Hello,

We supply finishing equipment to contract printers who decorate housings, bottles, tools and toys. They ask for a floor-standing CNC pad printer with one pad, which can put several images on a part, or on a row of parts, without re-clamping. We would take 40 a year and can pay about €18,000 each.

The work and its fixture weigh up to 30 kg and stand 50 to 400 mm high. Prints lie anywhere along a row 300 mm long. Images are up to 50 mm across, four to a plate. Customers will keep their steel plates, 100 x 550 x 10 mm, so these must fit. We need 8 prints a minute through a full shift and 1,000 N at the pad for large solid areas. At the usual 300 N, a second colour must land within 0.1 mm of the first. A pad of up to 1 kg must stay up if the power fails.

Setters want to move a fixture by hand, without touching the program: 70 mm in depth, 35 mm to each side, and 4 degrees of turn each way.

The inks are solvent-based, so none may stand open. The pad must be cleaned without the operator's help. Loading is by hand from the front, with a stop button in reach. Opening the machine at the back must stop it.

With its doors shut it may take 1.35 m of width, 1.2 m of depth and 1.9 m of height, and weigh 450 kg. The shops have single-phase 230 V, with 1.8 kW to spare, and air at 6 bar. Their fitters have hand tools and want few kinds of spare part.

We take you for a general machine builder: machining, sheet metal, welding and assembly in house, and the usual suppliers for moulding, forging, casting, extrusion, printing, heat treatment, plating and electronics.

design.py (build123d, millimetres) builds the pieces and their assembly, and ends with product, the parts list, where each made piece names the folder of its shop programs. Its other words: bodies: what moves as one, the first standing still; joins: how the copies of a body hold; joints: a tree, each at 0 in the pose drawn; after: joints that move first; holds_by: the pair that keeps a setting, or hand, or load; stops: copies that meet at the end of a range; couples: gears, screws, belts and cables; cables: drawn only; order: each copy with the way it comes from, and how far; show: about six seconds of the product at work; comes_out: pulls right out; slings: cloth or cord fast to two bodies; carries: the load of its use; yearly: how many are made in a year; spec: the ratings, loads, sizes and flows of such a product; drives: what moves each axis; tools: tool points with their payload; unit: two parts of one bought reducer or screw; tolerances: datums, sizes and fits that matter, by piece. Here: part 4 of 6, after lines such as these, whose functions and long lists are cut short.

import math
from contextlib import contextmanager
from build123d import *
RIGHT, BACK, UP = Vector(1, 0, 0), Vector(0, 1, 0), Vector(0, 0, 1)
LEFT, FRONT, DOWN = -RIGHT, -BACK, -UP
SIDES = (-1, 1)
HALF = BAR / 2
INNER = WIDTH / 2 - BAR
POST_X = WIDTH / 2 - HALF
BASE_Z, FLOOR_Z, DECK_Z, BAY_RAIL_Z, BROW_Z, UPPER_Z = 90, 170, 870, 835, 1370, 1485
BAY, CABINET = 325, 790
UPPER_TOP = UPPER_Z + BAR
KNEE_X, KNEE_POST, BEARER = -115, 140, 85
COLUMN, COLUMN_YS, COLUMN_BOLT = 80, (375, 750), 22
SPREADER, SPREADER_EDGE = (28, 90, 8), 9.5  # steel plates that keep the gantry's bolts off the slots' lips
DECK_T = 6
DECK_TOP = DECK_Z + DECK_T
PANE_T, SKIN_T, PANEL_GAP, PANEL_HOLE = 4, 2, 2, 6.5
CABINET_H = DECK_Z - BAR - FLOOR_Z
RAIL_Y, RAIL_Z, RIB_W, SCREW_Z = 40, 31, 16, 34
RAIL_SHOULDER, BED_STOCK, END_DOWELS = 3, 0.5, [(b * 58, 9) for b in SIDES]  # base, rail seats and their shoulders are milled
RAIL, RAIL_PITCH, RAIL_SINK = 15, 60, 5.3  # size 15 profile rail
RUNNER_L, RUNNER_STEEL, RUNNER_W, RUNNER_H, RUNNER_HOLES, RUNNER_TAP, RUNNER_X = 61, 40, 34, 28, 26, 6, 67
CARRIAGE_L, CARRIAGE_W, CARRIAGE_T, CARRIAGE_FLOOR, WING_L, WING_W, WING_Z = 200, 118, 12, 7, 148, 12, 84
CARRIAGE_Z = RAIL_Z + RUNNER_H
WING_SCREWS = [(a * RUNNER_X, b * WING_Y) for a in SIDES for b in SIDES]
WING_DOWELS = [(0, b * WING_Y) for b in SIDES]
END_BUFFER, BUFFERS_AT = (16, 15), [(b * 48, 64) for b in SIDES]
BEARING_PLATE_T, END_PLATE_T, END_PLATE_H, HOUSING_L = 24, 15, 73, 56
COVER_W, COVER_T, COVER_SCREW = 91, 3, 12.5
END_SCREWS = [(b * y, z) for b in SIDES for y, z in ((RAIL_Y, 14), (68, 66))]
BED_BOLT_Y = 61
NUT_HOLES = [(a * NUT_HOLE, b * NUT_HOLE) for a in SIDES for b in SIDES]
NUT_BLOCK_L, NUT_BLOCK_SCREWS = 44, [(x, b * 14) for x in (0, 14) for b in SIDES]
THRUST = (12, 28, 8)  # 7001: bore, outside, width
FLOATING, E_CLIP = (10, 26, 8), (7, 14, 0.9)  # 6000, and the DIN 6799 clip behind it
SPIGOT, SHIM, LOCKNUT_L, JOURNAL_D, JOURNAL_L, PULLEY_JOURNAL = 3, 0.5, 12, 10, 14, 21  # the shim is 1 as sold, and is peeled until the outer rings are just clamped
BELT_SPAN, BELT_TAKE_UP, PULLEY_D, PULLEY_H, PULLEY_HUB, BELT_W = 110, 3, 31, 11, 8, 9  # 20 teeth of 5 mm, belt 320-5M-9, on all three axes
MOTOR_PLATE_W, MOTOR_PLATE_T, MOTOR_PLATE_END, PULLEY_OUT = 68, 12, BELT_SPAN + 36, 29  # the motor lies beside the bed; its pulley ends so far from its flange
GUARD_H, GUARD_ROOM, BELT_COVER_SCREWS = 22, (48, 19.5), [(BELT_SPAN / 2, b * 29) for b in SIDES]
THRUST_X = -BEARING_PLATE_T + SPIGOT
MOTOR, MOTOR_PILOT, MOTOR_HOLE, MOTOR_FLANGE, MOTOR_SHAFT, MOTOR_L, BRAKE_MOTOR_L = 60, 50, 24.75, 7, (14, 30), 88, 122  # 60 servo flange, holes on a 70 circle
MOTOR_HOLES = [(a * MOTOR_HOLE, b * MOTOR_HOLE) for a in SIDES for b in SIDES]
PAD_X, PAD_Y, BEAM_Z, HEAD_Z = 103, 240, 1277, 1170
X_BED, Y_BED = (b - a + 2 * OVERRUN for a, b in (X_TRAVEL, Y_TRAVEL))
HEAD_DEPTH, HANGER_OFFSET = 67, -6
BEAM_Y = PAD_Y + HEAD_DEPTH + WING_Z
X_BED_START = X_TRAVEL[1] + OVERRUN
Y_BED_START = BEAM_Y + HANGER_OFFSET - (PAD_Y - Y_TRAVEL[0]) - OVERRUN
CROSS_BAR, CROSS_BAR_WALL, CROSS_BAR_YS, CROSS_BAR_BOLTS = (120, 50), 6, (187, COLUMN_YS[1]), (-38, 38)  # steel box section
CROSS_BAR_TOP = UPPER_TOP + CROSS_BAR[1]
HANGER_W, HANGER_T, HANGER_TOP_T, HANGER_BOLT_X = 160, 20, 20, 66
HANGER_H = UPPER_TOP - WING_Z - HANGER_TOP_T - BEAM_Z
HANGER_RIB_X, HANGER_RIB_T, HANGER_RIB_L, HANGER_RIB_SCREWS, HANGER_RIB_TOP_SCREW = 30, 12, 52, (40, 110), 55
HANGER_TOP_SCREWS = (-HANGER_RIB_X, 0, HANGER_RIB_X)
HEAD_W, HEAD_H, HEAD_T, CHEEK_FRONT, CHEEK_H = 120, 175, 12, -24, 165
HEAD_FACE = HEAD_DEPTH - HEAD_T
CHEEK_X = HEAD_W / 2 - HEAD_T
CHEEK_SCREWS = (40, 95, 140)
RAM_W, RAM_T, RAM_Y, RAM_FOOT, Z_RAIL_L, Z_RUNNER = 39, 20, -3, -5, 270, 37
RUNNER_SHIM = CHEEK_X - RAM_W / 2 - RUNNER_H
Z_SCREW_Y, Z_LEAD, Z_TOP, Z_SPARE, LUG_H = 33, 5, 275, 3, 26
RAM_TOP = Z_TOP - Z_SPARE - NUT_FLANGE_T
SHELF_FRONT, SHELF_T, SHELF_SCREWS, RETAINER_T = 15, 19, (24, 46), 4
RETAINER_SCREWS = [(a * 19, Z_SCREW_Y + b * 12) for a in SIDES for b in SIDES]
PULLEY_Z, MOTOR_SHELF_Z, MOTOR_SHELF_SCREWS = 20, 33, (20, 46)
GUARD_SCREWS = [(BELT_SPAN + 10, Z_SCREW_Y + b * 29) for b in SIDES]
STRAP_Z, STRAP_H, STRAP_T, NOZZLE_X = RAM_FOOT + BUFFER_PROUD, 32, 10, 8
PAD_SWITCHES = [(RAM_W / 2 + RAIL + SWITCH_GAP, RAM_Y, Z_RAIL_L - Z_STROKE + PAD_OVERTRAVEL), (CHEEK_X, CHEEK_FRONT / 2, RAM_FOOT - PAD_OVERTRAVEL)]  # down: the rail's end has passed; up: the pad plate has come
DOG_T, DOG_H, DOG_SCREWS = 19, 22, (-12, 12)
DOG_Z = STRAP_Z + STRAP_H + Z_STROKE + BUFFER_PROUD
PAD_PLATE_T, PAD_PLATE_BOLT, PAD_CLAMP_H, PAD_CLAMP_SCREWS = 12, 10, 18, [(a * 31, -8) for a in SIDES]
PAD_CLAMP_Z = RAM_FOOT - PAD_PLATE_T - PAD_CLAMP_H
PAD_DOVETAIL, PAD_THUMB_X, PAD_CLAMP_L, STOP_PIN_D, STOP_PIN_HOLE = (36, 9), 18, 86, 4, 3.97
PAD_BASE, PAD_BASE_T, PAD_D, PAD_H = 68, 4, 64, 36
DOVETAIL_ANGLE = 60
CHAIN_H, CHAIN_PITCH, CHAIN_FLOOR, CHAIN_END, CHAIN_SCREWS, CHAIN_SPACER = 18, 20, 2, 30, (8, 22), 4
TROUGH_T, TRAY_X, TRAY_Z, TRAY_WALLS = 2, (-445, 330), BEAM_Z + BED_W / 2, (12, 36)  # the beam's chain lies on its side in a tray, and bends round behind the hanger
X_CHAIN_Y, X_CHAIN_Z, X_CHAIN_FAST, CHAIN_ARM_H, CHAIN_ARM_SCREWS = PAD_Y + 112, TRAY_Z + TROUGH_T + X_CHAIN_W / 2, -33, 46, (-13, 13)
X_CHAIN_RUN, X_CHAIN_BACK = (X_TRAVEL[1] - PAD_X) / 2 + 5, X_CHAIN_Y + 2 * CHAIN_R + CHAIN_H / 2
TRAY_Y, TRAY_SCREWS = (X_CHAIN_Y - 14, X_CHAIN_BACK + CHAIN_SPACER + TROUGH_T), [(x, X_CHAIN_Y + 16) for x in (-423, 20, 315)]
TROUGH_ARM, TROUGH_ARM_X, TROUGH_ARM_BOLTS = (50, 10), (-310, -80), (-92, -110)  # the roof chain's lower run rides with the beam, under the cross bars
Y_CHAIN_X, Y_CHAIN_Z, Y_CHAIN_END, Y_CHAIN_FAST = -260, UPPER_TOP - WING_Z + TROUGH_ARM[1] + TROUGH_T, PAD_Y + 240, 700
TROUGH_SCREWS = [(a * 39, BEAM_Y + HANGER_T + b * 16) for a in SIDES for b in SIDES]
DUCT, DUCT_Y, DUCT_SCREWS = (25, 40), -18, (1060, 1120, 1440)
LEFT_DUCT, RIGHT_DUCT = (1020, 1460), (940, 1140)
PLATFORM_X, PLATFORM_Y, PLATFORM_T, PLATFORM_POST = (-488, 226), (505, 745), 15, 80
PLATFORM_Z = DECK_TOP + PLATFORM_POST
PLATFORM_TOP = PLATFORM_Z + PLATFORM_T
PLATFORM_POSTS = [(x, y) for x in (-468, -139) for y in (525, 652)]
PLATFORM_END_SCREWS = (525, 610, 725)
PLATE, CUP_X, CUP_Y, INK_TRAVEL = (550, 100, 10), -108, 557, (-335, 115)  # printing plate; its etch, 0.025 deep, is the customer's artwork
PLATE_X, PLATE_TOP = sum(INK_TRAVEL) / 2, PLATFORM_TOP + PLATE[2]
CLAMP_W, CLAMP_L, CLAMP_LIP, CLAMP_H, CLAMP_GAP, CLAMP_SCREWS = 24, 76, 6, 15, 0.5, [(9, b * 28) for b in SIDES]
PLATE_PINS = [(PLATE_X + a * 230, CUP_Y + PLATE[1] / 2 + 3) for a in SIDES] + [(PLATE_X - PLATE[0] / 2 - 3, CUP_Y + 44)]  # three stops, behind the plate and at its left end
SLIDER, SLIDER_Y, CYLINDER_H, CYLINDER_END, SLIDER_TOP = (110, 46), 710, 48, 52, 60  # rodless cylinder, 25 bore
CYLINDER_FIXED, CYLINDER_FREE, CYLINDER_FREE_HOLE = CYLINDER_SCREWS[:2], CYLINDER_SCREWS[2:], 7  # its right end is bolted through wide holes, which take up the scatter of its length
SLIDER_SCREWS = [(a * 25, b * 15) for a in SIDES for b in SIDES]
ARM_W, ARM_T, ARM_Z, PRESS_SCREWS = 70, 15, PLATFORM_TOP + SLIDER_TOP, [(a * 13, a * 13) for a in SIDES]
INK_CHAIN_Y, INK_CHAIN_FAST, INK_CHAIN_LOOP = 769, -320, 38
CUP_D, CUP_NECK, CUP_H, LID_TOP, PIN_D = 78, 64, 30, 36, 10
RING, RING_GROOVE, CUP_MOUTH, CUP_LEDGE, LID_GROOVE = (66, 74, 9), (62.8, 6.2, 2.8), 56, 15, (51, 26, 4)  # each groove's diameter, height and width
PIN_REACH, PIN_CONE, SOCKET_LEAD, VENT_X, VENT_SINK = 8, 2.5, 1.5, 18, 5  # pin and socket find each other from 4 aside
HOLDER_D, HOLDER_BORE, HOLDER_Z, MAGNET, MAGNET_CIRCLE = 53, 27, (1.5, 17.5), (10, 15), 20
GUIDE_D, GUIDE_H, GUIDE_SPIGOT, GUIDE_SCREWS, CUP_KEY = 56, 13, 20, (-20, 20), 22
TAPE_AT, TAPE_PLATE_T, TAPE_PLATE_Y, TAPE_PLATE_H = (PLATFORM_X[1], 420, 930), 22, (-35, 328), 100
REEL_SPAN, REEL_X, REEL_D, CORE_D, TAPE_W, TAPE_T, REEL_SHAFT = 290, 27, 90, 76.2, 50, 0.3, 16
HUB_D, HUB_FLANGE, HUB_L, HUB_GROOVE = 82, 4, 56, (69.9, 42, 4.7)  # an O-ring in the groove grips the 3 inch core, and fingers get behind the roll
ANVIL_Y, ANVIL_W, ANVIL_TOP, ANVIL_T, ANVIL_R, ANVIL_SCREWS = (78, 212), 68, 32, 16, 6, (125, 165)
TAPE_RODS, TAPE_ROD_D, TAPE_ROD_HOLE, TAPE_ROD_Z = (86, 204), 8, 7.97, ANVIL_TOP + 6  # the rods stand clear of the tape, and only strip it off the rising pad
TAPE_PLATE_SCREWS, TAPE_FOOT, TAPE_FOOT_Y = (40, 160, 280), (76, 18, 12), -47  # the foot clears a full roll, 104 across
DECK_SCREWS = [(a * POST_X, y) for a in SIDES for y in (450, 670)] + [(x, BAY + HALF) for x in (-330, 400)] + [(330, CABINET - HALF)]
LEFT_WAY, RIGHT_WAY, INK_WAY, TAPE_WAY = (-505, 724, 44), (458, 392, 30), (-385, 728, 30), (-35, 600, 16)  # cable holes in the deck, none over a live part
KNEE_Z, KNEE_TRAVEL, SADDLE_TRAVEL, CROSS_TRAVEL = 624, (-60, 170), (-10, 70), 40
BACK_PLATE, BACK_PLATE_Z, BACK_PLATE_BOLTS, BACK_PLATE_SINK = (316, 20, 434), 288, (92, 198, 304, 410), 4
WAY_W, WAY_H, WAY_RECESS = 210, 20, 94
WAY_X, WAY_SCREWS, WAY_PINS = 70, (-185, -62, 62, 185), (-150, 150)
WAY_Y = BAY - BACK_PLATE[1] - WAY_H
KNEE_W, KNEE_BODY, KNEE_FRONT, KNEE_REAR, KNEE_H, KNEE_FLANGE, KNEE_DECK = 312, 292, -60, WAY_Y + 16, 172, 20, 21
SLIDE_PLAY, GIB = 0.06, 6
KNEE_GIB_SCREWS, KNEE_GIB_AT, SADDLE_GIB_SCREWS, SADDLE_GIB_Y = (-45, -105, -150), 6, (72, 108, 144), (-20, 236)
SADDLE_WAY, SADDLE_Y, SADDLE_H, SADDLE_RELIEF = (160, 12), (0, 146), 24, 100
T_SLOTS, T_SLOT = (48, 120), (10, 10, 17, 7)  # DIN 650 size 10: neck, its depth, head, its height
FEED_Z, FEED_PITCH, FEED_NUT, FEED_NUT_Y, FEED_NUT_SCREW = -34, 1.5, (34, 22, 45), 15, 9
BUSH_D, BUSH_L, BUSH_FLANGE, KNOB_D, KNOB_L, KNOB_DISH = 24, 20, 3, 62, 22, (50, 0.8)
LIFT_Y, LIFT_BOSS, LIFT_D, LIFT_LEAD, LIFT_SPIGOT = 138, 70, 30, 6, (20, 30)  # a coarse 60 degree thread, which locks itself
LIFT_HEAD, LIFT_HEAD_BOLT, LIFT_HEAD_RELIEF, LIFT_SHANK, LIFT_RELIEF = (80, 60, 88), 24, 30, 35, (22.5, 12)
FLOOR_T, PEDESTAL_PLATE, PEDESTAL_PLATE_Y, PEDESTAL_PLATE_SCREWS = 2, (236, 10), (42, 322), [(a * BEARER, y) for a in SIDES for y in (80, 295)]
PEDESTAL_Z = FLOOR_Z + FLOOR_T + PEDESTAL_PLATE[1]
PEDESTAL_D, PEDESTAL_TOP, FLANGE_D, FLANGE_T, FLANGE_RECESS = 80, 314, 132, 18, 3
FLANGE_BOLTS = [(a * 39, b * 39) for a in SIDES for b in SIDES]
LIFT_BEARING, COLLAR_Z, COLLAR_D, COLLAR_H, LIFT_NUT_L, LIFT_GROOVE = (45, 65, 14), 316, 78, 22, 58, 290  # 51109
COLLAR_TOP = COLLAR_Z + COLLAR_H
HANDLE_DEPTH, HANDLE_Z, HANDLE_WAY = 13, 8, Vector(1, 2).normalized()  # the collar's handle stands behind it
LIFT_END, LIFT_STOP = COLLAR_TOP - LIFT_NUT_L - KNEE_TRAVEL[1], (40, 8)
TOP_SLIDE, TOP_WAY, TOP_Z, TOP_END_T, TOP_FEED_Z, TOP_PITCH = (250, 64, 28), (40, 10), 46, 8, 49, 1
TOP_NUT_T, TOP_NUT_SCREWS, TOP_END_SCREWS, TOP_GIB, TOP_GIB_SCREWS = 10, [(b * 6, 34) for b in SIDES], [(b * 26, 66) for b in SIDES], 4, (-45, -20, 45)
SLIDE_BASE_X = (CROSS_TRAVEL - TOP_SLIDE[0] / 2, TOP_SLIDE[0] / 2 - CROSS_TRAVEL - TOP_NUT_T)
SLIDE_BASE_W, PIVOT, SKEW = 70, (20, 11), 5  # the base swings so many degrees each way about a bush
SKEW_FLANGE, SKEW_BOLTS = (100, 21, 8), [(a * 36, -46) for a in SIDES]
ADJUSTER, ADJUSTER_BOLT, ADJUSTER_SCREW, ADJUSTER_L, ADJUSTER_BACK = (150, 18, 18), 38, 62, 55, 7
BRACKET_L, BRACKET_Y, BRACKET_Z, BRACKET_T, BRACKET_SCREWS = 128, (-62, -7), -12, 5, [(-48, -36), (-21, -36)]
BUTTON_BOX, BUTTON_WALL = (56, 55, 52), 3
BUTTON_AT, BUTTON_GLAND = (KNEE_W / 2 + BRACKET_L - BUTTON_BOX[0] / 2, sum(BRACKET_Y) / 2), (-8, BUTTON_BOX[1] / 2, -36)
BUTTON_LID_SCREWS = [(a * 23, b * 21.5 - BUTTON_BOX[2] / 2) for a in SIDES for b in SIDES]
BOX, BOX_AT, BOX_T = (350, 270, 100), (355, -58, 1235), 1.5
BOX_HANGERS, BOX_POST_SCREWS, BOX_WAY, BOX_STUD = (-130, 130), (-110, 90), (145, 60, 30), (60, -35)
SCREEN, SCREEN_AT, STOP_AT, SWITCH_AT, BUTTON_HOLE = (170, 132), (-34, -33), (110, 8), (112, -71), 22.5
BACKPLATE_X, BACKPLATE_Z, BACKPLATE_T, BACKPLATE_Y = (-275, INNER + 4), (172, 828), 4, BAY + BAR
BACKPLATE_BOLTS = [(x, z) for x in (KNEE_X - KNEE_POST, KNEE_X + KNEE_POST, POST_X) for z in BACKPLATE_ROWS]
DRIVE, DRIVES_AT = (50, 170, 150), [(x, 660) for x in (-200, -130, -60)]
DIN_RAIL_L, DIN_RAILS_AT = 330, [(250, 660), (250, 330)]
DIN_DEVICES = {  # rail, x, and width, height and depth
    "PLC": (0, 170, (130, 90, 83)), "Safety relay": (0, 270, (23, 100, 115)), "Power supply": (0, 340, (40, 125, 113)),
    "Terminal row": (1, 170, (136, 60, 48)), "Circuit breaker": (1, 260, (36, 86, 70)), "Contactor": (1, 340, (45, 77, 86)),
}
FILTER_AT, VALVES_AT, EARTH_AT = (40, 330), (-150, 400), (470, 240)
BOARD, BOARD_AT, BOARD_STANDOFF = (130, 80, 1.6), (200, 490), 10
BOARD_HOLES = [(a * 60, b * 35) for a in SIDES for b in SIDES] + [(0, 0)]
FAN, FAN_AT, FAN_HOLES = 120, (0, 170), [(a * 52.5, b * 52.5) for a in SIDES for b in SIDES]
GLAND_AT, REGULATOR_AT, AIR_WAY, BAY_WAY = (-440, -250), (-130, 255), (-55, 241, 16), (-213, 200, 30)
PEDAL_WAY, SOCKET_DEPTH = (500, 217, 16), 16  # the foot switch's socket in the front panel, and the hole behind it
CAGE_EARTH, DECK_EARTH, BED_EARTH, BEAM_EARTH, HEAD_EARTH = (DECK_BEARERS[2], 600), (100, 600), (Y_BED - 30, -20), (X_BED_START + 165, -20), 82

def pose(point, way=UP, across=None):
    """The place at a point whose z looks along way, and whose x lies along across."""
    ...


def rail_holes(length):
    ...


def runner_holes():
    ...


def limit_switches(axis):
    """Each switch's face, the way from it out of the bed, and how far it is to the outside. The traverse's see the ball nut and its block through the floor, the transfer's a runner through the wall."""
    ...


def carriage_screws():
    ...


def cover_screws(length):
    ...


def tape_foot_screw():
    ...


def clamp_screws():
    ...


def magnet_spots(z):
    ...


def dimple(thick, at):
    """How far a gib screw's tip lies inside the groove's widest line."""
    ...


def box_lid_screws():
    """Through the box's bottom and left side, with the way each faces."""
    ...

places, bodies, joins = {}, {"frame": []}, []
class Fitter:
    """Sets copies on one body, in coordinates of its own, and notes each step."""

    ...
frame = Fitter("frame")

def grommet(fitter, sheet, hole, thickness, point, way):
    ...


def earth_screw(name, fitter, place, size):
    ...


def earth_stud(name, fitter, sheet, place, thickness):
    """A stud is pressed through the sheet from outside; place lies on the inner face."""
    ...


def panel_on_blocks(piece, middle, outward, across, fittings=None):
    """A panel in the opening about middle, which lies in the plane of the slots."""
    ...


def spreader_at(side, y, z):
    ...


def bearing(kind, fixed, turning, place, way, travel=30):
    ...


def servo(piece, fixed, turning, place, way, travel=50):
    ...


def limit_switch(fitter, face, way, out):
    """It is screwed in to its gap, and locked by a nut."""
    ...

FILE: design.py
def fit_belt_drive(fold, screw, rotor, journal, plugs):
    """The motor lies beside the bed, and its plugs look the way that is given."""
    fold.put("Motor plate", way=UP, travel=50)
    fold.screws("M5x18", [(x, y, MOTOR_PLATE_T - 5.5) for x, y in MOTOR_HOLES], UP)
    turning = fold.on(rotor)
    motor = servo("Servo motor", fold, turning, pose((BELT_SPAN, 0, 0), UP, plugs.cross(UP)), DOWN)
    fold.screws("M5x18", [(BELT_SPAN + x, y, -MOTOR_FLANGE) for x, y in MOTOR_HOLES], DOWN)
    fold.several("Nut M5", [(BELT_SPAN + x, y, MOTOR_PLATE_T / 2) for x, y in MOTOR_HOLES], UP, 12)
    pinion = turning.put("Motor pulley", pose((BELT_SPAN, 0, PULLEY_OUT), DOWN), UP, 30)
    wheel = fold.on(screw).put("Module pulley", pose((0, 0, PULLEY_OUT), DOWN), UP, 30)
    joins.extend([[pinion, motor[1], "clamp"], [wheel, journal, "clamp"]])
    belt = fold.put("Belt", (0, 0, PULLEY_OUT - PULLEY_H + 1), in_place="wound")  # an endless toothed belt, slipped over the flanges while the motor is slid in
    fold.put("Belt cover", (0, 0, MOTOR_PLATE_T), UP, 30)
    fold.screws("M3x14", [(x, y, MOTOR_PLATE_T + 6) for x, y in BELT_COVER_SCREWS], UP)
    return {"motor": motor, "belt": belt, "pulleys": [pinion, wheel], "rotor at": fold.point(BELT_SPAN, 0, 0)}

def fit_module(axis, fixed, rider, length, spot, motor_side, plugs):
    """A linear module with its carriage at spot. The rails are pushed against their shoulders; the nut block is tightened once the carriage has been run to both ends. Gives the copies that its joint names."""
    screw, slide = fixed.on(f"{axis} screw"), fixed.on(rider, Location((spot, 0, 0)))
    title, along = axis.capitalize(), lambda x: pose((x, 0, SCREW_Z), RIGHT, UP)
    extrusion = fixed.put(f"{title} bed")
    for x, outward in ((0, LEFT), (length, RIGHT)):
        joins.extend([dowel, extrusion, "press"] for dowel in fixed.several("Dowel", [pose((x - 10, y, z), RIGHT) for y, z in END_DOWELS], outward, 20))
    for side in SIDES:
        runners = [slide.copy("Runner", (a * RUNNER_X, side * RAIL_Y, RAIL_Z)) for a in SIDES]
        fixed.step([fixed.copy(f"{title} rail", (4, side * RAIL_Y, RAIL_Z))] + runners, UP, 60)
        for covered, shift in ((True, CARRIAGE_L + 10), (False, 0)):  # the runners are pushed aside for the screws under them
            spots = [(4 + x, side * RAIL_Y, RAIL_Z + RAIL - RAIL_SINK) for x in rail_holes(length - 8) if (abs(4 + x - spot) < CARRIAGE_L / 2 + 2) == covered]
            fixed.screws("M4x20", spots, UP, **({"aside": {name: fixed.way(RIGHT * shift) for name in runners}} if covered else {}))
    with fixed.group(f"{title} drive", UP, 80):
        flange = -NUT_BLOCK_L / 2
        drive = [screw.copy(f"{title} ball screw", along(0)), slide.copy(f"{title} ball nut", pose((flange, 0, SCREW_Z), LEFT, UP))]
        fixed.step(drive)
        slide.put("Nut block", (0, 0, SCREW_Z), RIGHT, length)
        slide.screws("M5x16", [(flange - 4.5, y, SCREW_Z + z) for y, z in NUT_HOLES], LEFT)
    with slide.group("Carriage", UP, 40):  # its dowels are pressed in on the bench, so that no force goes through the runners
        carriage = slide.put("Carriage", (0, 0, CARRIAGE_Z))
        joins.extend([dowel, carriage, "press"] for dowel in slide.several("Dowel", [(x, y, WING_Z - 12) for x, y in WING_DOWELS], UP, 20))
    slide.screws("M4x12", [(x, y, CARRIAGE_Z + CARRIAGE_FLOOR) for x, y in carriage_screws()], UP)
    slide.screws("M5x16", [(x, y, CARRIAGE_Z + CARRIAGE_T - 5.5) for x, y in NUT_BLOCK_SCREWS], UP)
    bearing("Floating bearing", fixed, screw, along(length + 1), RIGHT)
    joins.append([screw.put("E-clip", along(length + 1 + FLOATING[2]), DOWN, 15), drive[0], "snap"])
    buffers = []
    for piece, x, outward, thickness, size in (("Bearing plate", 0, LEFT, BEARING_PLATE_T, "M5x30"), ("End plate", length, RIGHT, END_PLATE_T, "M5x20")):
        with fixed.group(piece, outward, 80):
            fixed.put(piece, (x, 0, 0))
            buffers.append(fixed.several("End buffer", [pose((x, y, z), -outward) for y, z in BUFFERS_AT], -outward, 12)[0])
        fixed.screws(size, [(x + outward.X * (thickness - 6), y, z) for y, z in END_SCREWS], outward)
    for k in (1, 0):
        bearing("Thrust bearing", fixed, screw, along(THRUST_X + k * THRUST[2]), LEFT, 60)
    fixed.put("Shim", along(THRUST_X - SHIM), LEFT, 40)
    screw.put("Locknut", pose((THRUST_X, 0, SCREW_Z), LEFT, UP), LEFT, 40)
    parts = fit_belt_drive(fixed.on(at=pose((-BEARING_PLATE_T, 0, SCREW_Z), LEFT, motor_side)), screw.body, f"{axis} rotor", drive[0], plugs)
    for face, way, out in limit_switches(axis):
        limit_switch(fixed, face, way, out)
    fixed.put(f"{title} cover", (0, 0, END_PLATE_H), UP, 30)
    fixed.screws("M4x10", [(x, y, END_PLATE_H + COVER_T) for x, y in cover_screws(length)], UP, "Button", washer="Lock")
    return {**parts, "drive": drive, "carriage": carriage, "buffers": buffers, "at": fixed.point(0, 0, SCREW_Z)}


transfer_bed = frame.on(at=pose((0, Y_BED_START, UPPER_TOP), DOWN, BACK))
beam = Fitter("beam")
traverse_bed = beam.on(at=pose((X_BED_START, BEAM_Y, BEAM_Z), FRONT, LEFT))
head = Fitter("head", Location((PAD_X, PAD_Y, HEAD_Z)))
ram = head.on("ram")


def fit_hanger():
    hanger = beam.on(at=Location((0, BEAM_Y, BEAM_Z)))
    with hanger.group("Hanger", DOWN, 30):
        hanger.put("Hanger plate")
        hanger.several("Hanger rib", [(a * HANGER_RIB_X, HANGER_T, 0) for a in SIDES], BACK)
        hanger.screws("M6x25", [(a * HANGER_RIB_X, 7, z) for a in SIDES for z in HANGER_RIB_SCREWS], FRONT)
        hanger.put("Hanger top", (0, 0, HANGER_H), UP, 20)
        hanger.screws("M8x25", [(x, HANGER_T / 2, HANGER_H + HANGER_TOP_T - 9) for x in HANGER_TOP_SCREWS], UP)
        hanger.screws("M6x25", [(a * HANGER_RIB_X, HANGER_RIB_TOP_SCREW, HANGER_H + HANGER_TOP_T - 7) for a in SIDES], UP)
    hanger.screws("M6x30", [(y, HANGER_OFFSET + x, HANGER_H) for x, y in WING_SCREWS], DOWN)


def fit_head():
    """Built and tried on a bench, and taken there again for a new belt: guard, motor and locknut come off, and the screw is wound up out of its bearings."""
    screw, rotor = head.on("pad screw"), head.on("pad rotor")
    head.put("Head plate")
    head.put("Left cheek", (-CHEEK_X, 0, 0), FRONT)
    with head.group("Right cheek", FRONT):
        head.put("Right cheek", (CHEEK_X, 0, 0))
        head.put("Motor shelf", (0, 0, MOTOR_SHELF_Z), RIGHT, 20)
        head.screws("M5x16", [(CHEEK_X + 5.5, y, MOTOR_SHELF_Z + MOTOR_PLATE_T / 2) for y in MOTOR_SHELF_SCREWS], LEFT)
    head.screws("M5x16", [(a * (CHEEK_X + HEAD_T / 2), HEAD_DEPTH - 5.5, z) for a in SIDES for z in CHEEK_SCREWS[a > 0:]], BACK)
    head.put("Bearing shelf", way=DOWN, travel=30)
    for side in SIDES:
        head.screws("M5x25", [(side * HEAD_W / 2, y, SHELF_T / 2) for y in SHELF_SCREWS], RIGHT * side)
    belt = head.put("Belt", (0, Z_SCREW_Y, PULLEY_Z + 1), in_place="wound")  # an endless toothed belt, laid on the shelf before the screw comes down through it
    with head.group("Ram", UP, 200):
        ram.put("Ram")
        for side in SIDES:
            rail = lambda z: pose((side * RAM_W / 2, RAM_Y, z), RIGHT * side, UP)
            runner = head.copy("Runner", rail(Z_RUNNER))
            head.step([ram.copy("Ram rail", rail(0)), runner], RIGHT * side, 20)
            spots = [(side * (RAM_W / 2 + RAIL - RAIL_SINK), RAM_Y, z) for z in rail_holes(Z_RAIL_L)]
            ram.screws("M4x20", spots[:1], RIGHT * side, aside={runner: [0, 0, RUNNER_L]})
            ram.screws("M4x20", spots[1:], RIGHT * side)
        drive = [screw.copy("Pad ball screw", (0, Z_SCREW_Y, 0)), ram.copy("Pad ball nut", (0, Z_SCREW_Y, RAM_TOP))]
        head.step(drive, UP, 300)
        ram.screws("M5x16", [(x, Z_SCREW_Y + y, RAM_TOP + 4.5) for x, y in NUT_HOLES], UP)
        wheel = screw.put("Screw pulley", (0, Z_SCREW_Y, PULLEY_Z), DOWN, 50)
        ram.put("Stop dog", (0, 0, DOG_Z), FRONT, 20)
        ram.screws("M6x25", [(x, RAM_Y - RAM_T / 2 - DOG_T + 6.5, DOG_Z + DOG_H / 2) for x in DOG_SCREWS], FRONT)
        low_buffer = ram.put("Buffer", pose((0, CHEEK_FRONT, DOG_Z), DOWN), DOWN, 12)
    for side in SIDES:
        head.put("Runner shim", pose((side * (CHEEK_X - RUNNER_SHIM), RAM_Y, Z_RUNNER), RIGHT * side, UP), FRONT, 45)
        head.screws("M4x18", [(side * HEAD_W / 2, RAM_Y + y, Z_RUNNER + z) for y, z in runner_holes()], RIGHT * side)
    head.put("Shim", (0, Z_SCREW_Y, 2 * THRUST[2]), DOWN, 40)
    for k in (1, 0):
        bearing("Thrust bearing", head, screw, (0, Z_SCREW_Y, k * THRUST[2]), DOWN, 40)
    head.put("Retainer", (0, 0, -RETAINER_T), DOWN, 20)
    head.screws("M4x12", [(x, y, -RETAINER_T) for x, y in RETAINER_SCREWS], DOWN, "Button")
    screw.put("Locknut", pose((0, Z_SCREW_Y, 0), DOWN), DOWN, 20)
    for face in PAD_SWITCHES:
        limit_switch(head, face, RIGHT, HEAD_W / 2 - face[0])
    flange = MOTOR_SHELF_Z + MOTOR_PLATE_T
    with head.group("Pad motor", UP, 40):
        motor = servo("Brake motor", head, rotor, pose((BELT_SPAN, Z_SCREW_Y, flange), DOWN, BACK), None)
        pinion = rotor.put("Motor pulley", (BELT_SPAN, Z_SCREW_Y, PULLEY_Z), DOWN, 30)
    joins.extend([[pinion, motor[1], "clamp"], [wheel, drive[0], "clamp"]])
    head.screws("M5x18", [(BELT_SPAN + x, Z_SCREW_Y + y, flange + MOTOR_FLANGE) for x, y in MOTOR_HOLES], UP)
    head.several("Nut M5", [pose((BELT_SPAN + x, Z_SCREW_Y + y, flange - MOTOR_PLATE_T / 2), DOWN) for x, y in MOTOR_HOLES], DOWN, 12)
    head.put("Belt guard", (0, 0, MOTOR_SHELF_Z), DOWN, 30)
    head.screws("M3x14", [(x, y, MOTOR_SHELF_Z - 6) for x, y in GUARD_SCREWS], DOWN)
    strap = head.put("Strap", (0, 0, STRAP_Z), FRONT, 30)
    face = Vector(0, CHEEK_FRONT - STRAP_T, STRAP_Z + STRAP_H / 2)
    head.screws("M5x20", [face + RIGHT * a * (CHEEK_X + HEAD_T / 2) for a in SIDES], FRONT)
    head.put("Air nozzle", pose(face + RIGHT * NOZZLE_X, FRONT), FRONT, 12)
    plate = RAM_FOOT - PAD_PLATE_T
    with ram.group("Pad holder", DOWN, 30):
        clamp = ram.put("Pad clamp", (0, 0, PAD_CLAMP_Z))
        joins.append([ram.put("Stop pin", ((PAD_BASE + STOP_PIN_D) / 2, 0, plate - 16), UP, 20), clamp, "press"])
        ram.put("Pad plate", (0, 0, plate), UP, 20)
        ram.screws("M5x20", [(x, y, RAM_FOOT) for x, y in PAD_CLAMP_SCREWS], UP)
        high_buffer = ram.put("Buffer", (0, CHEEK_FRONT, RAM_FOOT), UP, 12)
    ram.screws("M6x16", [(a * PAD_PLATE_BOLT, RAM_Y, plate + 6.5) for a in SIDES], DOWN, washer="Lock")
    head.put("Chain arm", (0, 0, HEAD_H), UP, 20)
    head.screws("M5x50", [(x, HEAD_FACE + HEAD_T / 2, HEAD_H + 40) for x in CHAIN_ARM_SCREWS], UP)
    earth_screw("head", head, pose((0, HEAD_EARTH, HEAD_H + CHAIN_ARM_H), UP, FRONT), "M4x8")
    return {"motor": motor, "drive": drive, "belt": belt, "pulleys": [pinion, wheel], "strap": strap, "buffers": [low_buffer, high_buffer]}


def fit_pad():
    with ram.group("Pad", LEFT, 90):
        base = ram.put("Pad base", (0, 0, PAD_CLAMP_Z))
        joins.append([ram.put("Pad", (0, 0, PAD_CLAMP_Z - PAD_BASE_T), DOWN, 20), base, "glue"])
    z = PAD_DOVETAIL[1] / 2 + 0.5
    flank = PAD_DOVETAIL[0] / 2 - (PAD_DOVETAIL[1] - z - 2.5) / math.tan(math.radians(DOVETAIL_ANGLE))
    ram.put("Pad thumb screw", pose((PAD_THUMB_X, -flank - 20, PAD_CLAMP_Z + z), FRONT), FRONT, 24)


def fit_beam_chain():
    """The tray slides in from the left, past the hanger."""
    wall = [Vector(X_CHAIN_FAST + x, TRAY_Y[1], X_CHAIN_Z) for x in CHAIN_SCREWS]
    beam.put("Chain trough", (0, 0, TRAY_Z), path=[[0, 0, 2], [-850, 0, 0]])
    beam.screws("M4x8", [(x, y, TRAY_Z + TROUGH_T) for x, y in TRAY_SCREWS], UP, "Button", washer="Lock")
    beam.put("Traverse chain", pose((X_CHAIN_FAST, X_CHAIN_BACK, X_CHAIN_Z), FRONT, RIGHT), in_place="threaded")  # it is laid in link by link
    head.screws("M4x10", [(x - CHAIN_END / 2, X_CHAIN_Y - CHAIN_H / 2 + CHAIN_FLOOR - PAD_Y, X_CHAIN_Z - HEAD_Z) for x in CHAIN_SCREWS], BACK, "Button")
    beam.put("Chain spacer", pose((X_CHAIN_FAST, X_CHAIN_BACK, X_CHAIN_Z), BACK, RIGHT), UP, 40)
    beam.screws("M4x12", wall, BACK, "Button")
    beam.several("Nut M4", [pose(p + FRONT * (TROUGH_T + CHAIN_SPACER + CHAIN_FLOOR), FRONT) for p in wall], FRONT, 20)


def fit_roof_chain():
    floor, arm_top, fast = Y_CHAIN_Z - TROUGH_T, Vector(0, BEAM_Y, Y_CHAIN_Z - TROUGH_T), Vector(Y_CHAIN_X, Y_CHAIN_FAST, CROSS_BAR_TOP)
    beam.put("Trough arm", arm_top + DOWN * TROUGH_ARM[1], UP, 20)
    beam.screws("M6x25", [arm_top + Vector(x, HANGER_T) for x in TROUGH_ARM_BOLTS], UP)
    frame.put("Chain spacer", pose(fast, UP, BACK), UP, 20)
    with beam.group("Roof chain", LEFT, 360):
        beam.put("Roof trough", (Y_CHAIN_X, 0, floor))
        beam.put("Transfer chain", pose((Y_CHAIN_X, Y_CHAIN_END, Y_CHAIN_Z), UP, BACK), UP, 30)
        beam.screws("M4x8", [(Y_CHAIN_X, Y_CHAIN_END + y, floor) for y in CHAIN_SCREWS], DOWN, "Button")
        beam.several("Nut M4", [(Y_CHAIN_X, Y_CHAIN_END + y, Y_CHAIN_Z + CHAIN_FLOOR) for y in CHAIN_SCREWS], UP, 20)
    beam.screws("M4x10", [(Y_CHAIN_X + x, y, Y_CHAIN_Z) for x, y in TROUGH_SCREWS], UP, "Button", washer="Lock")
    frame.screws("M4x12", [fast + Vector(0, y, CHAIN_SPACER + CHAIN_FLOOR) for y in CHAIN_SCREWS], UP, "Button")


def fit_gantry():
    """Its screws go in with threadlocker."""
    wall = UPPER_TOP + CROSS_BAR_WALL
    with frame.group("Gantry", UP, 500):
        axes = {"transfer": fit_module("transfer", transfer_bed, "beam", Y_BED, BEAM_Y + HANGER_OFFSET - Y_BED_START, BACK, RIGHT)}
        earth_screw("bed", transfer_bed, pose((*BED_EARTH, 0), DOWN), "M4x8")
        frame.several("Cross bar", [(0, y, UPPER_TOP) for y in CROSS_BAR_YS], UP, 20)
        frame.screws("M8x20", [(a * BED_BOLT_Y, y + bolt, wall) for a in SIDES for y in CROSS_BAR_YS for bolt in CROSS_BAR_BOLTS], UP, then=UP * 45, washer="Lock")
        fit_hanger()
        with beam.group("Beam", FRONT, 200):
            axes["traverse"] = fit_module("traverse", traverse_bed, "head", X_BED, X_BED_START - PAD_X, DOWN, BACK)
            earth_screw("beam", traverse_bed, pose((*BEAM_EARTH, 0), DOWN), "M4x8")
        beam.screws("M8x25", [(a * HANGER_BOLT_X, BEAM_Y + HANGER_T - 10, BEAM_Z + b * BED_BOLT_Y) for a in SIDES for b in SIDES], BACK)
        with head.group("Head", FRONT, 60):
            axes["pad"] = fit_head()
        for x, z in WING_SCREWS:
            screw = head.copy("Cap screw M6x25", pose((x, HEAD_FACE, BEAM_Z - HEAD_Z + z), FRONT))
            head.step([screw], path=[[0, -28, 0], [math.copysign(4, x), 0, 0], [0, -120, 0]])
        fit_beam_chain()
        fit_roof_chain()
    for side in SIDES:
        for y in CROSS_BAR_YS:
            frame.put("Spreader", spreader_at(side, y, wall), RIGHT * side, 40)
            frame.screws("M8x70", [(side * POST_X, y + b * COLUMN_BOLT, wall + SPREADER[2]) for b in SIDES], UP, then=UP * 45)
        frame.put("Spreader", spreader_at(side, CROSS_BAR_YS[0], UPPER_Z - SPREADER[2]), DOWN, 30)
        frame.several("Nut M8", [pose((side * POST_X, CROSS_BAR_YS[0] + b * COLUMN_BOLT, UPPER_Z - SPREADER[2]), DOWN) for b in SIDES], DOWN, 20)
    return axes


def fit_cup(cup):
    with cup.group("Ink cup", UP, 50):
        body = cup.put("Ink cup")
        with cup.group("Magnets", UP, 40):
            holder = cup.put("Magnet holder")
            joins.extend([magnet, holder, "glue"] for magnet in cup.several("Magnet", magnet_spots(HOLDER_Z[0] + 1), UP, 20))
        grip = cup.put("O-ring", (0, 0, RING_GROOVE[1]), DOWN, 20)
        ring = cup.put("Doctor ring", way=DOWN, travel=20)
        with cup.group("Cup lid", UP, 20):
            lid = cup.put("Cup lid")
            seal = cup.put("Lid O-ring", (0, 0, LID_GROOVE[1]), DOWN, 20)
        cup.screws("M4x8", [(VENT_X, 0, LID_TOP - VENT_SINK)], UP)
        joins.extend([[holder, body, "rests"], [grip, body, "press"], [grip, ring, "press"], [seal, lid, "press"], [seal, body, "press"]])


def fit_ink_station():
    for x, y in PLATFORM_POSTS:
        frame.put("Platform post", (x, y, DECK_TOP), UP, 20)
    frame.screws("M8x20", [(x, y, DECK_Z) for x, y in PLATFORM_POSTS], DOWN, washer="Lock")
    carriage = Fitter("cup carriage", Location((CUP_X, 0, 0)))
    with frame.group("Platform", UP, 30):
        platform = frame.put("Platform", (0, 0, PLATFORM_Z))
        joins.extend([pin, platform, "press"] for pin in frame.several("Dowel", [(x, y, PLATFORM_TOP - 12) for x, y in PLATE_PINS], UP, 20))
        cylinder = [frame.copy("Ink cylinder", (0, SLIDER_Y, PLATFORM_TOP)), carriage.copy("Ink slider", (0, SLIDER_Y, PLATFORM_TOP))]
        frame.step(cylinder, UP, 30)
        for size, spots in (("M5x50", CYLINDER_FIXED), ("M5x65", CYLINDER_FREE)):
            frame.screws(size, [(x, SLIDER_Y + y, ARM_Z - 20) for x, y in spots], UP)
        for piece, z in (("Washer M5", PLATFORM_Z), ("Nut M5", PLATFORM_Z - 1)):
            frame.several(piece, [pose((x, SLIDER_Y + y, z), DOWN) for x, y in CYLINDER_FREE], DOWN, 20)
    frame.screws("M8x25", [(x, y, PLATFORM_TOP - 9) for x, y in PLATFORM_POSTS], UP, washer="Lock")
    frame.screws("M6x25", [(PLATFORM_X[1] + TAPE_PLATE_T - 10, y, PLATFORM_Z + PLATFORM_T / 2) for y in PLATFORM_END_SCREWS], RIGHT)
    frame.several("Plate clamp", [pose((PLATE_X + a * (PLATE[0] / 2 + CLAMP_GAP), CUP_Y, PLATFORM_TOP), UP, RIGHT * a) for a in SIDES], UP, 30)
    frame.screws("M6x30", [(x, y, PLATFORM_TOP + CLAMP_H) for x, y in clamp_screws()], UP, "Button")
    joins.extend([switch, cylinder[0], "clamp"] for switch in frame.several("Reed switch", [(x, SLIDER_Y + 22, PLATFORM_TOP + 21) for x in INK_TRAVEL], BACK, 10))
    arm = carriage.on(at=Location((0, CUP_Y, ARM_Z)))
    with arm.group("Cup arm", UP, 30):
        bar = arm.put("Cup arm")
        arm.put("Pin guide", way=DOWN, travel=20)
        arm.screws("M4x20", [(x, 0, 4.5 - GUIDE_H) for x in GUIDE_SCREWS], DOWN)
        joins.append([arm.put("Cup dowel", (0, CUP_KEY, -GUIDE_H - 4), DOWN, 30), bar, "press"])
    arm.screws("M5x16", [(x, SLIDER_Y - CUP_Y + y, ARM_T - 7) for x, y in SLIDER_SCREWS], UP)
    with frame.group("Plate and cup", FRONT, 110):
        frame.put("Printing plate", (PLATE_X, CUP_Y, PLATFORM_TOP))
        fit_cup(carriage.on(at=Location((0, CUP_Y, PLATE_TOP))))
    arm.put("Press cylinder", (0, 0, ARM_T), UP, 50)
    arm.screws("M5x30", [(x, y, ARM_T + 20) for x, y in PRESS_SCREWS], UP)
    frame.put("Ink chain", pose((INK_CHAIN_FAST, INK_CHAIN_Y, DECK_TOP), UP, LEFT), BACK, 60)
    frame.screws("M4x8", [(INK_CHAIN_FAST - x, INK_CHAIN_Y, DECK_TOP + CHAIN_FLOOR) for x in CHAIN_SCREWS], UP, "Button")
    arm.screws("M4x10", [(15 - x, INK_CHAIN_Y - CUP_Y, ARM_T + CHAIN_FLOOR) for x in CHAIN_SCREWS], UP, "Button")
    return cylinder


tape = frame.on(at=Location(TAPE_AT))


def fit_tape_plate():
    reel, along = tape.on("take-up reel"), lambda x: pose((x, 0, 0), RIGHT, UP)
    foot = Vector(0, TAPE_FOOT_Y, DECK_TOP - TAPE_AT[2])
    with tape.group("Tape cleaner", UP, 30):
        plate = tape.put("Tape plate")
        tape.put("Tape foot", foot + RIGHT * TAPE_PLATE_T, RIGHT, 20)
        tape.screws("M5x25", [foot + Vector(9, 0, TAPE_FOOT[2] / 2 + 1)], LEFT)
        joins.extend([rod, plate, "press"] for rod in tape.several("Tape rod", [pose((4, y, TAPE_ROD_Z), RIGHT) for y in TAPE_RODS], RIGHT, 30))
        for k in (1, 0):
            bearing("Reel bearing", tape, reel, along(SPIGOT + k * THRUST[2]), LEFT)
        shaft = reel.put("Reel shaft", along(0), RIGHT, 60)
        tape.put("Shim", along(SPIGOT - SHIM), LEFT, 40)
        reel.put("Locknut", pose((SPIGOT, 0, 0), LEFT, UP), LEFT, 30)
        tape.put("Coupling housing", pose((0, 0, 0), LEFT, DOWN), LEFT, 60)
        coupling = reel.put("Coupling", pose((SPIGOT - LOCKNUT_L - 1, 0, 0), LEFT, UP), LEFT, 60)
        motor = [tape.copy("Gear motor", along(-HOUSING_L)), reel.copy("Gear motor shaft", along(-HOUSING_L))]
        tape.step(motor + [tape.copy("Gear motor encoder", along(-HOUSING_L))], LEFT, 50)
        tape.screws("M5x75", [(-HOUSING_L - MOTOR_FLANGE, y, z) for y, z in MOTOR_HOLES], LEFT)
        joins.extend([[coupling, shaft, "clamp"], [coupling, motor[1], "clamp"]])
        tape.put("Reel axle", pose((TAPE_PLATE_T, REEL_SPAN, 0), RIGHT), RIGHT, 20)
    frame.screws("M6x16", [(TAPE_AT[0] + TAPE_PLATE_T / 2, TAPE_AT[1] + y, DECK_Z) for y in TAPE_PLATE_SCREWS], DOWN)
    frame.screws("M5x12", [(*tape_foot_screw(), DECK_TOP + TAPE_FOOT[2] - 6)], UP)
    return motor


def fit_tape():
    anvil, hubs = tape.put("Anvil", (TAPE_PLATE_T, 0, 0), RIGHT, 20), []
    tape.screws("M5x50", [(TAPE_PLATE_T + ANVIL_W - 30, y, ANVIL_TOP - ANVIL_T / 2) for y in ANVIL_SCREWS], RIGHT, then=RIGHT * 30)
    for body, y in (("take-up reel", 0), ("supply reel", REEL_SPAN)):
        reel = tape.on(body, pose((REEL_X, y, 0), RIGHT, UP))
        hubs.append(reel.put("Reel hub", way=UP, travel=90))
        if not y:
            reel.screws("M6x20", [(REEL_SHAFT / 2 - 1.02 + 20, 0, HUB_L / 2)], RIGHT, "Set")
        ring = reel.put("Hub O-ring", (0, 0, HUB_GROOVE[1]), UP, 30)
        joins.extend([[ring, hubs[-1], "press"], [reel.put("Tape roll", (0, 0, HUB_FLANGE), UP, 70), ring, "press"]])
    washer = tape.put("Drag washer", pose((REEL_X + HUB_L, REEL_SPAN, 0), RIGHT), RIGHT, 30)
    tape.put("Knurled nut", pose((REEL_X + HUB_L + 2.5, REEL_SPAN, 0), RIGHT), RIGHT, 30)
    joins.append([tape.put("Tape", (REEL_X + HUB_FLANGE, 0, 0), RIGHT, 70), anvil, "rests"])  # its ends are wound on the rolls, and it draws the supply reel round
    return [washer, hubs[1]]


def fit_deck():
    for x, y in DECK_SCREWS:
        frame.slot_nuts(6, [(x, y, DECK_Z)], UP, BACK if abs(x) == POST_X else RIGHT)
    with frame.group("Deck", UP, 700):
        deck = frame.put("Deck", (0, 0, DECK_Z))
        for x, y, hole in (LEFT_WAY, RIGHT_WAY, INK_WAY, TAPE_WAY):
            grommet(frame, deck, hole, DECK_T, (x, y, DECK_TOP), UP)
        earth_screw("deck", frame, pose((*DECK_EARTH, DECK_Z), DOWN), "M4x6")
        parts = {"tape motor": fit_tape_plate(), "cylinder": fit_ink_station(), "drag": fit_tape()}
    frame.screws("M6x16", [(x, y, DECK_TOP) for x, y in DECK_SCREWS], UP, "Button")
    return parts


table = Fitter("knee", Location((KNEE_X, 0, KNEE_Z)))
saddle = table.on("saddle")
slide_base = table.on("slide base", Location((0, T_SLOTS[1], 0)))
top_slide = slide_base.on("top slide")
button = table.on(at=Location((*BUTTON_AT, BRACKET_Z - BRACKET_T)))


def fit_pedestal():
    base, nut = frame.on(at=Location((KNEE_X, 0, 0))), Fitter("lift collar", Location((KNEE_X, LIFT_Y, 0)))
    base.slot_nuts(6, [(x, y, FLOOR_Z) for x, y in PEDESTAL_PLATE_SCREWS], UP, BACK)
    frame.put("Floor sheet", (0, 0, FLOOR_Z), way=UP, travel=40)
    base.put("Pedestal plate", (0, 0, FLOOR_Z + FLOOR_T), way=UP, travel=40)
    base.screws("M6x20", [(x, y, PEDESTAL_Z) for x, y in PEDESTAL_PLATE_SCREWS], UP, "Button")
    with base.group("Pedestal", UP, 40):  # a fillet weld all round, painted afterwards
        joins.append([base.put("Pedestal flange", (0, LIFT_Y, PEDESTAL_Z)), base.put("Pedestal tube", (0, LIFT_Y, PEDESTAL_Z + FLANGE_T - FLANGE_RECESS), UP, 20), "weld"])
    base.screws("M6x20", [(x, LIFT_Y + y, PEDESTAL_Z + FLANGE_T - 7) for x, y in FLANGE_BOLTS], UP)
    race = COLLAR_Z - LIFT_BEARING[2]
    base.step([base.copy("Lift bearing lower race", (0, LIFT_Y, race)), nut.copy("Lift bearing upper race", (0, 0, race + LIFT_BEARING[2] / 2))], UP, 40)
    return nut


def fit_top_slide():
    seat, screw = slide_base.on("saddle"), top_slide.on("top feed screw")
    half, flank, lip, flange = TOP_SLIDE[0] / 2, TOP_WAY[0] / 2 + SLIDE_PLAY, SADDLE_H - T_SLOT[1], SADDLE_H + SKEW_FLANGE[2]
    saddle.several("T-nut", [(0, T_SLOTS[1], lip)] + [(a * ADJUSTER_BOLT, T_SLOTS[0], lip) for a in SIDES], RIGHT, 260)
    seat.put("Pivot bush", (0, 0, SADDLE_H), UP, 20)
    seat.screws("M8x25", [(0, 0, SADDLE_H + PIVOT[1])], UP, "Button")
    base = slide_base.put("Slide base", way=UP, travel=30)
    washers = seat.several("Washer M6", [(x, y, flange) for x, y in SKEW_BOLTS], UP, 12)
    clamps = seat.screws("M6x25", [(x, y, flange + 1.6) for x, y in SKEW_BOLTS], UP)
    nut = slide_base.put("Top nut", (SLIDE_BASE_X[1], 0, 0), RIGHT, 100)
    slide_base.screws("M4x12", [(SLIDE_BASE_X[1] + TOP_NUT_T - 5, y, z) for y, z in TOP_NUT_SCREWS], RIGHT)
    top_slide.put("Top slide", way=RIGHT, travel=300)
    top_slide.put("Top gib", pose((0, -flank, TOP_Z + TOP_WAY[1]), RIGHT, FRONT), RIGHT, 300)
    tips = [Vector(x, dimple(TOP_GIB, TOP_WAY[1] / 2) - flank - TOP_GIB, TOP_Z + TOP_WAY[1] / 2) for x in TOP_GIB_SCREWS]
    top_slide.screws("M4x12", [tip + FRONT * 12 for tip in tips[::2]], FRONT, "Set")
    top_slide.put("Top lock screw", pose(tips[1] + FRONT * 20, FRONT), FRONT, 25)
    feed = screw.put("Top screw", pose((half, 0, TOP_FEED_Z), RIGHT, UP), RIGHT, 110)
    ends = []
    for side in SIDES:
        ends.append(top_slide.put("Top end", pose((side * half, 0, 0), UP, RIGHT * side), RIGHT * side, 40))
        top_slide.screws("M4x12", [(side * (half + TOP_END_T - 4.5), y, z) for y, z in TOP_END_SCREWS], RIGHT * side)
    screw.put("Top knob", pose((half + TOP_END_T + 0.05, 0, TOP_FEED_Z), RIGHT, UP), RIGHT, 30)
    screw.screws("M4x5", [(half + TOP_END_T + 10.05, 0, TOP_FEED_Z + 8.2)], UP, "Set")
    saddle.put("Adjuster bar", (0, T_SLOTS[0], SADDLE_H), UP, 60)
    saddle.screws("M8x30", [(a * ADJUSTER_BOLT, T_SLOTS[0], SADDLE_H + ADJUSTER[2]) for a in SIDES], UP, "Button")
    adjusters = {name: (side * ADJUSTER_SCREW, -SLIDE_BASE_W / 2 - ADJUSTER_L, SADDLE_H + ADJUSTER[2] / 2) for side, name in zip(SIDES, ("left adjuster", "right adjuster"))}
    for name, at in adjusters.items():
        seat.on(name).put("Adjuster screw", pose(at, FRONT), FRONT, 60)
    return {"thread": [nut, feed], "stops": [[ends[1], nut], [ends[0], base]], "clamp": [washers[0], base], "slot": [base, clamps[0]], "adjusters": {name: seat.point(at) for name, at in adjusters.items()}}


def fit_button():
    button.put("Button box", way=DOWN, travel=20)
    button.put("Start button", (0, 0, BRACKET_T), UP, 50)
    button.put("Button nut", pose((0, 0, -BUTTON_WALL), DOWN), path=[[0, 0, -33], [-60, 0, 0]])
    button.put("Button gland", pose(BUTTON_GLAND, BACK), BACK, 20)
    button.put("Button lid", way=LEFT, travel=20)
    button.screws("M3x10", [(-BUTTON_BOX[0] / 2, y, z) for y, z in BUTTON_LID_SCREWS], LEFT, "Button")

def fit_knee():
    """Set screws go in with threadlocker; one screw of each gib has a knob, and locks its slide."""
    nut, screw = fit_pedestal(), table.on("feed screw")
    bolts = [(KNEE_X + a * KNEE_POST, BAY, BACK_PLATE_Z + z) for a in SIDES for z in BACK_PLATE_BOLTS]
    frame.slot_nuts(6, bolts, FRONT, UP)
    back = frame.on(at=pose((KNEE_X, BAY, BACK_PLATE_Z + BACK_PLATE[2] / 2), FRONT))
    with back.group("Back plate", UP, 40):
        back.put("Back plate")
        for side in SIDES:
            with back.group("Knee way", UP, 20):
                way = back.put("Knee way", pose((0, 0, BACK_PLATE[1]), UP, RIGHT * side))
                joins.extend([pin, way, "press"] for pin in back.several("Dowel", [(side * WAY_X, y, BACK_PLATE[1] - 9) for y in WAY_PINS], DOWN, 20))
            back.screws("M8x30", [(side * WAY_X, y, 0) for y in WAY_SCREWS], DOWN)
    frame.screws("M6x25", [Vector(p) + FRONT * (BACK_PLATE[1] - BACK_PLATE_SINK) for p in bolts], FRONT, "Button")
    half, (way, deep) = KNEE_W / 2, SADDLE_WAY
    with table.group("Knee", UP, 300):
        knee = table.put("Knee")
        table.put("Lift head", (0, LIFT_Y, -LIFT_BOSS), DOWN, 110)
        table.screws("M6x100", [(a * LIFT_HEAD_BOLT, LIFT_Y, -LIFT_BOSS - LIFT_HEAD[2]) for a in SIDES], DOWN)
        lift = [table.put("Lift screw", (0, LIFT_Y, -LIFT_BOSS), DOWN, 140)]
        table.screws("M8x35", [(0, LIFT_Y, -deep - 11)], UP)
        lift.append(nut.put("Lift nut", (0, 0, COLLAR_TOP), DOWN, 250))
        with nut.group("Lift collar", DOWN, 250):
            collar, root = nut.put("Lift collar", (0, 0, COLLAR_Z)), HANDLE_WAY * (COLLAR_D / 2 - HANDLE_DEPTH) + UP * (COLLAR_Z + HANDLE_Z)
            joins.append([nut.put("Lift handle", pose(root, HANDLE_WAY, UP), HANDLE_WAY, 20), collar, "press"])
        nut.screws("M6x16", [(0, LIFT_BEARING[0] / 2 + 16, COLLAR_Z + HANDLE_Z)], BACK, "Set")
        washer = table.put("Lift stop", (0, LIFT_Y, LIFT_END - KNEE_Z - LIFT_STOP[1]), DOWN, 20)
        table.screws("M8x20", [(0, LIFT_Y, LIFT_END - KNEE_Z - LIFT_STOP[1])], DOWN)
        saddle.put("Saddle", way=FRONT, travel=230)
        flank = way / 2 + SLIDE_PLAY
        table.put("Saddle gib", pose((flank, 0, -deep), FRONT, RIGHT), FRONT, 260)
        tips = [Vector(flank + GIB - dimple(GIB, deep / 2), y, -deep / 2) for y in SADDLE_GIB_SCREWS]
        table.screws("M6x20", [tip + RIGHT * 20 for tip in tips[1:]], RIGHT, "Set", then=RIGHT * 70)
        table.put("Saddle lock screw", pose(tips[0] + RIGHT * 80, RIGHT), RIGHT, 90)
        feed_nut = saddle.put("Feed nut", (0, FEED_NUT_Y, 0), DOWN, 200)
        saddle.screws("M5x25", [(a * FEED_NUT_SCREW, FEED_NUT_Y, SADDLE_H - 9) for a in SIDES], UP)
        with screw.group("Feed screw", FRONT, 180):
            feed = screw.put("Feed screw", pose((0, KNEE_FRONT, FEED_Z), BACK, UP))
            joins.append([table.put("Feed bush", pose((0, KNEE_FRONT, FEED_Z), BACK), FRONT, 50), knee, "glue"])  # with retaining compound
            screw.put("Feed knob", pose((0, KNEE_FRONT - BUSH_FLANGE - 0.05, FEED_Z), FRONT, UP), FRONT, 30)
            screw.screws("M6x16", [(0, KNEE_FRONT - BUSH_FLANGE - 10.05, FEED_Z + 21)], UP, "Set", then=UP * 20)
        top = fit_top_slide()
        table.put("Button bracket", (half, 0, 0), RIGHT, 20)
        table.screws("M5x16", [(half + BRACKET_T, y, z) for y, z in BRACKET_SCREWS], RIGHT)
        fit_button()
    frame.screws("M6x20", [(KNEE_X, LIFT_Y + LIFT_BEARING[0] / 2 + 17.2, LIFT_GROOVE)], BACK, "Set", then=RIGHT * 700)
    flank = WAY_W / 2 + SLIDE_PLAY
    table.put("Knee gib", (flank, WAY_Y, 0), UP, 300)
    tips = [Vector(flank + GIB - dimple(GIB, KNEE_GIB_AT), WAY_Y + KNEE_GIB_AT, z) for z in KNEE_GIB_SCREWS]
    table.screws("M6x20", [tip + RIGHT * 20 for tip in tips[::2]], RIGHT, "Set", then=RIGHT * 40)
    table.put("Knee lock screw", pose(tips[1] + RIGHT * 80, RIGHT), RIGHT, 70)
    return {"lift": lift, "washer": washer, "thread": [feed_nut, feed], "knee": knee, "top": top}


backplate = frame.on(at=pose((0, BACKPLATE_Y + BACKPLATE_T, 0), BACK, LEFT))


def on_backplate(x, z, out=0):
    return Vector(-x, z, out)


def fit_electrics():
    frame.slot_nuts(6, [(x, BACKPLATE_Y, z) for x, z in BACKPLATE_BOLTS], BACK, UP)
    with frame.group("Backplate", UP, 700):
        plate = frame.put("Backplate", pose((0, BACKPLATE_Y + BACKPLATE_T, 0), FRONT))
        for x, z, hole in (BAY_WAY, PEDAL_WAY):
            grommet(backplate, plate, hole, BACKPLATE_T, on_backplate(x, z), UP)
        backplate.several("Servo drive", [on_backplate(*at) for at in DRIVES_AT], UP, 20)
        backplate.screws("M4x8", [on_backplate(x, z + b * (DRIVE[1] / 2 + 7), 3) for x, z in DRIVES_AT for b in SIDES], UP, "Button", washer="Lock")
        rails = backplate.several("DIN rail", [on_backplate(*at) for at in DIN_RAILS_AT], UP, 20)
        backplate.screws("M4x6", [on_backplate(x + a * (DIN_RAIL_L / 2 - 10), z, 1) for x, z in DIN_RAILS_AT for a in SIDES], UP, "Button", washer="Lock")
        for name, (rail, x, _) in DIN_DEVICES.items():
            joins.append([backplate.put(name, on_backplate(x, DIN_RAILS_AT[rail][1]), UP, 20), rails[rail], "clamp"])
        backplate.put("Mains filter", on_backplate(*FILTER_AT), UP, 20)
        backplate.screws("M4x6", [on_backplate(FILTER_AT[0], FILTER_AT[1] + b * 50, 2) for b in SIDES], UP, "Button", washer="Lock")
        backplate.put("Valve manifold", on_backplate(*VALVES_AT), UP, 20)
        backplate.screws("M4x8", [on_backplate(VALVES_AT[0] + a * 48, VALVES_AT[1], 4) for a in SIDES], UP)
        earth_screw("backplate", backplate, pose(on_backplate(*EARTH_AT)), "M4x6")
        corners = [on_backplate(BOARD_AT[0] + x, BOARD_AT[1] + y) for x, y in BOARD_HOLES]
        backplate.several("Standoff", corners, UP, 10)
        backplate.put("Interface board", on_backplate(*BOARD_AT, BOARD_STANDOFF), UP, 20)
        backplate.screws("M3x6", [p + UP * (BOARD_STANDOFF + BOARD[2]) for p in corners], UP, "Button")
    frame.screws("M6x12", [(x, BACKPLATE_Y + BACKPLATE_T, z) for x, z in BACKPLATE_BOLTS], BACK, "Button", washer="Lock")


def fit_cabinet_panels():
    z, middle = FLOOR_Z + CABINET_H / 2, (BAY + CABINET) / 2

    def regulator(panel):
        x, y = REGULATOR_AT
        column = pose((x, y, SKIN_T + 36), BACK)
        panel.step([panel.copy("Regulator", (x, y, SKIN_T)), panel.copy("Regulator knob", column), panel.copy("Regulator bowl", column)], UP, 20)
        panel.screws("M4x8", [(x + a * 17, y, 0) for a in SIDES], DOWN, "Button")
        grommet(panel, "Left side panel-1", AIR_WAY[2], SKIN_T, (*AIR_WAY[:2], SKIN_T), UP)

    def fan(panel):
        panel.put("Fan", (*FAN_AT, 0), DOWN, 20)
        panel.screws("M4x10", [(FAN_AT[0] + x, FAN_AT[1] + y, SKIN_T) for x, y in FAN_HOLES], UP, "Button")

    def gland(panel):
        panel.put("Cable gland", (*GLAND_AT, SKIN_T), UP, 20)
        panel.put("Gland nut", pose((*GLAND_AT, 0), DOWN), DOWN, 20)

    panel_on_blocks("Left side panel", (-POST_X, middle, z), LEFT, FRONT, regulator)
    panel_on_blocks("Right side panel", (POST_X, middle, z), RIGHT, BACK, fan)
    panel_on_blocks("Rear panel", (0, CABINET - HALF, z), BACK, LEFT, gland)


box = frame.on(at=pose(BOX_AT, FRONT))


def fit_operator_box():
    hangers = [(BOX_AT[0] + x, HALF, BROW_Z) for x in BOX_HANGERS]
    stays = [(INNER, HALF, BOX_AT[2] + y) for y in BOX_POST_SCREWS]
    frame.slot_nuts(6, hangers, DOWN, RIGHT)
    frame.slot_nuts(6, stays, LEFT, UP)
    with box.group("Operator box", UP, 150):
        shell = box.put("Operator box")
        earth_stud("box", box, shell, pose((BOX_STUD[0], BOX[1] / 2 - BOX_T, BOX_STUD[1]), FRONT, LEFT), BOX_T)
        panel = box.copy("Touch panel", (*SCREEN_AT, 0))
        glass = box.copy("Touch glass", (*SCREEN_AT, 0))
        box.step([panel, glass], UP, 60)
        joins.extend([[panel, shell, "clamp"], [glass, panel, "glue"]])
        box.put("Stop legend", (*STOP_AT, 0), UP, 10)
        box.put("Stop button", (*STOP_AT, 1), UP, 50)
        box.step([box.copy("Main switch", (*SWITCH_AT, 0)), box.copy("Main switch knob", (*SWITCH_AT, 0))], UP, 70)
        box.several("Button nut", [pose((*at, -BOX_T), DOWN) for at in (STOP_AT, SWITCH_AT)], DOWN, 110)
    frame.screws("M6x10", [Vector(p) + DOWN * BOX_T for p in hangers], DOWN, "Button", then=BACK * 60, washer="Lock")
    frame.screws("M6x10", [Vector(p) + LEFT * BOX_T for p in stays], LEFT, "Button", then=BACK * 60, washer="Lock")
    with box.group("Box lid", DOWN, 40):
        lid = box.put("Box lid", pose((0, 0, -BOX[2]), DOWN, LEFT))
        joins.extend([box.put("Clinch nut", pose(Vector(point) - way * 2 * BOX_T, -way), -way, 10), lid, "press"] for point, way in box_lid_screws())
        earth_stud("box lid", box, lid, pose((0, 0, BOX_T - BOX[2])), BOX_T)
        grommet(box, lid, BOX_WAY[2], BOX_T, (BOX_WAY[0], -BOX_WAY[1], -BOX[2]), DOWN)
    for point, way in box_lid_screws():
        box.screws("M3x6", [point], way, "Button", washer="Lock")


def fit_ducts():
    for piece, side, y, span in (("Left duct", -1, COLUMN_YS[1], LEFT_DUCT), ("Right duct", 1, COLUMN_YS[0], RIGHT_DUCT)):
        frame.put(piece, pose((side * INNER, y + DUCT_Y, span[0]), UP, LEFT * side), UP, 700)
        frame.screws("M5x10", [(side * (INNER - 1.5), y + DUCT_Y, z) for z in DUCT_SCREWS if span[0] < z < span[1]], LEFT * side, "Button", then=LEFT * side * 40)
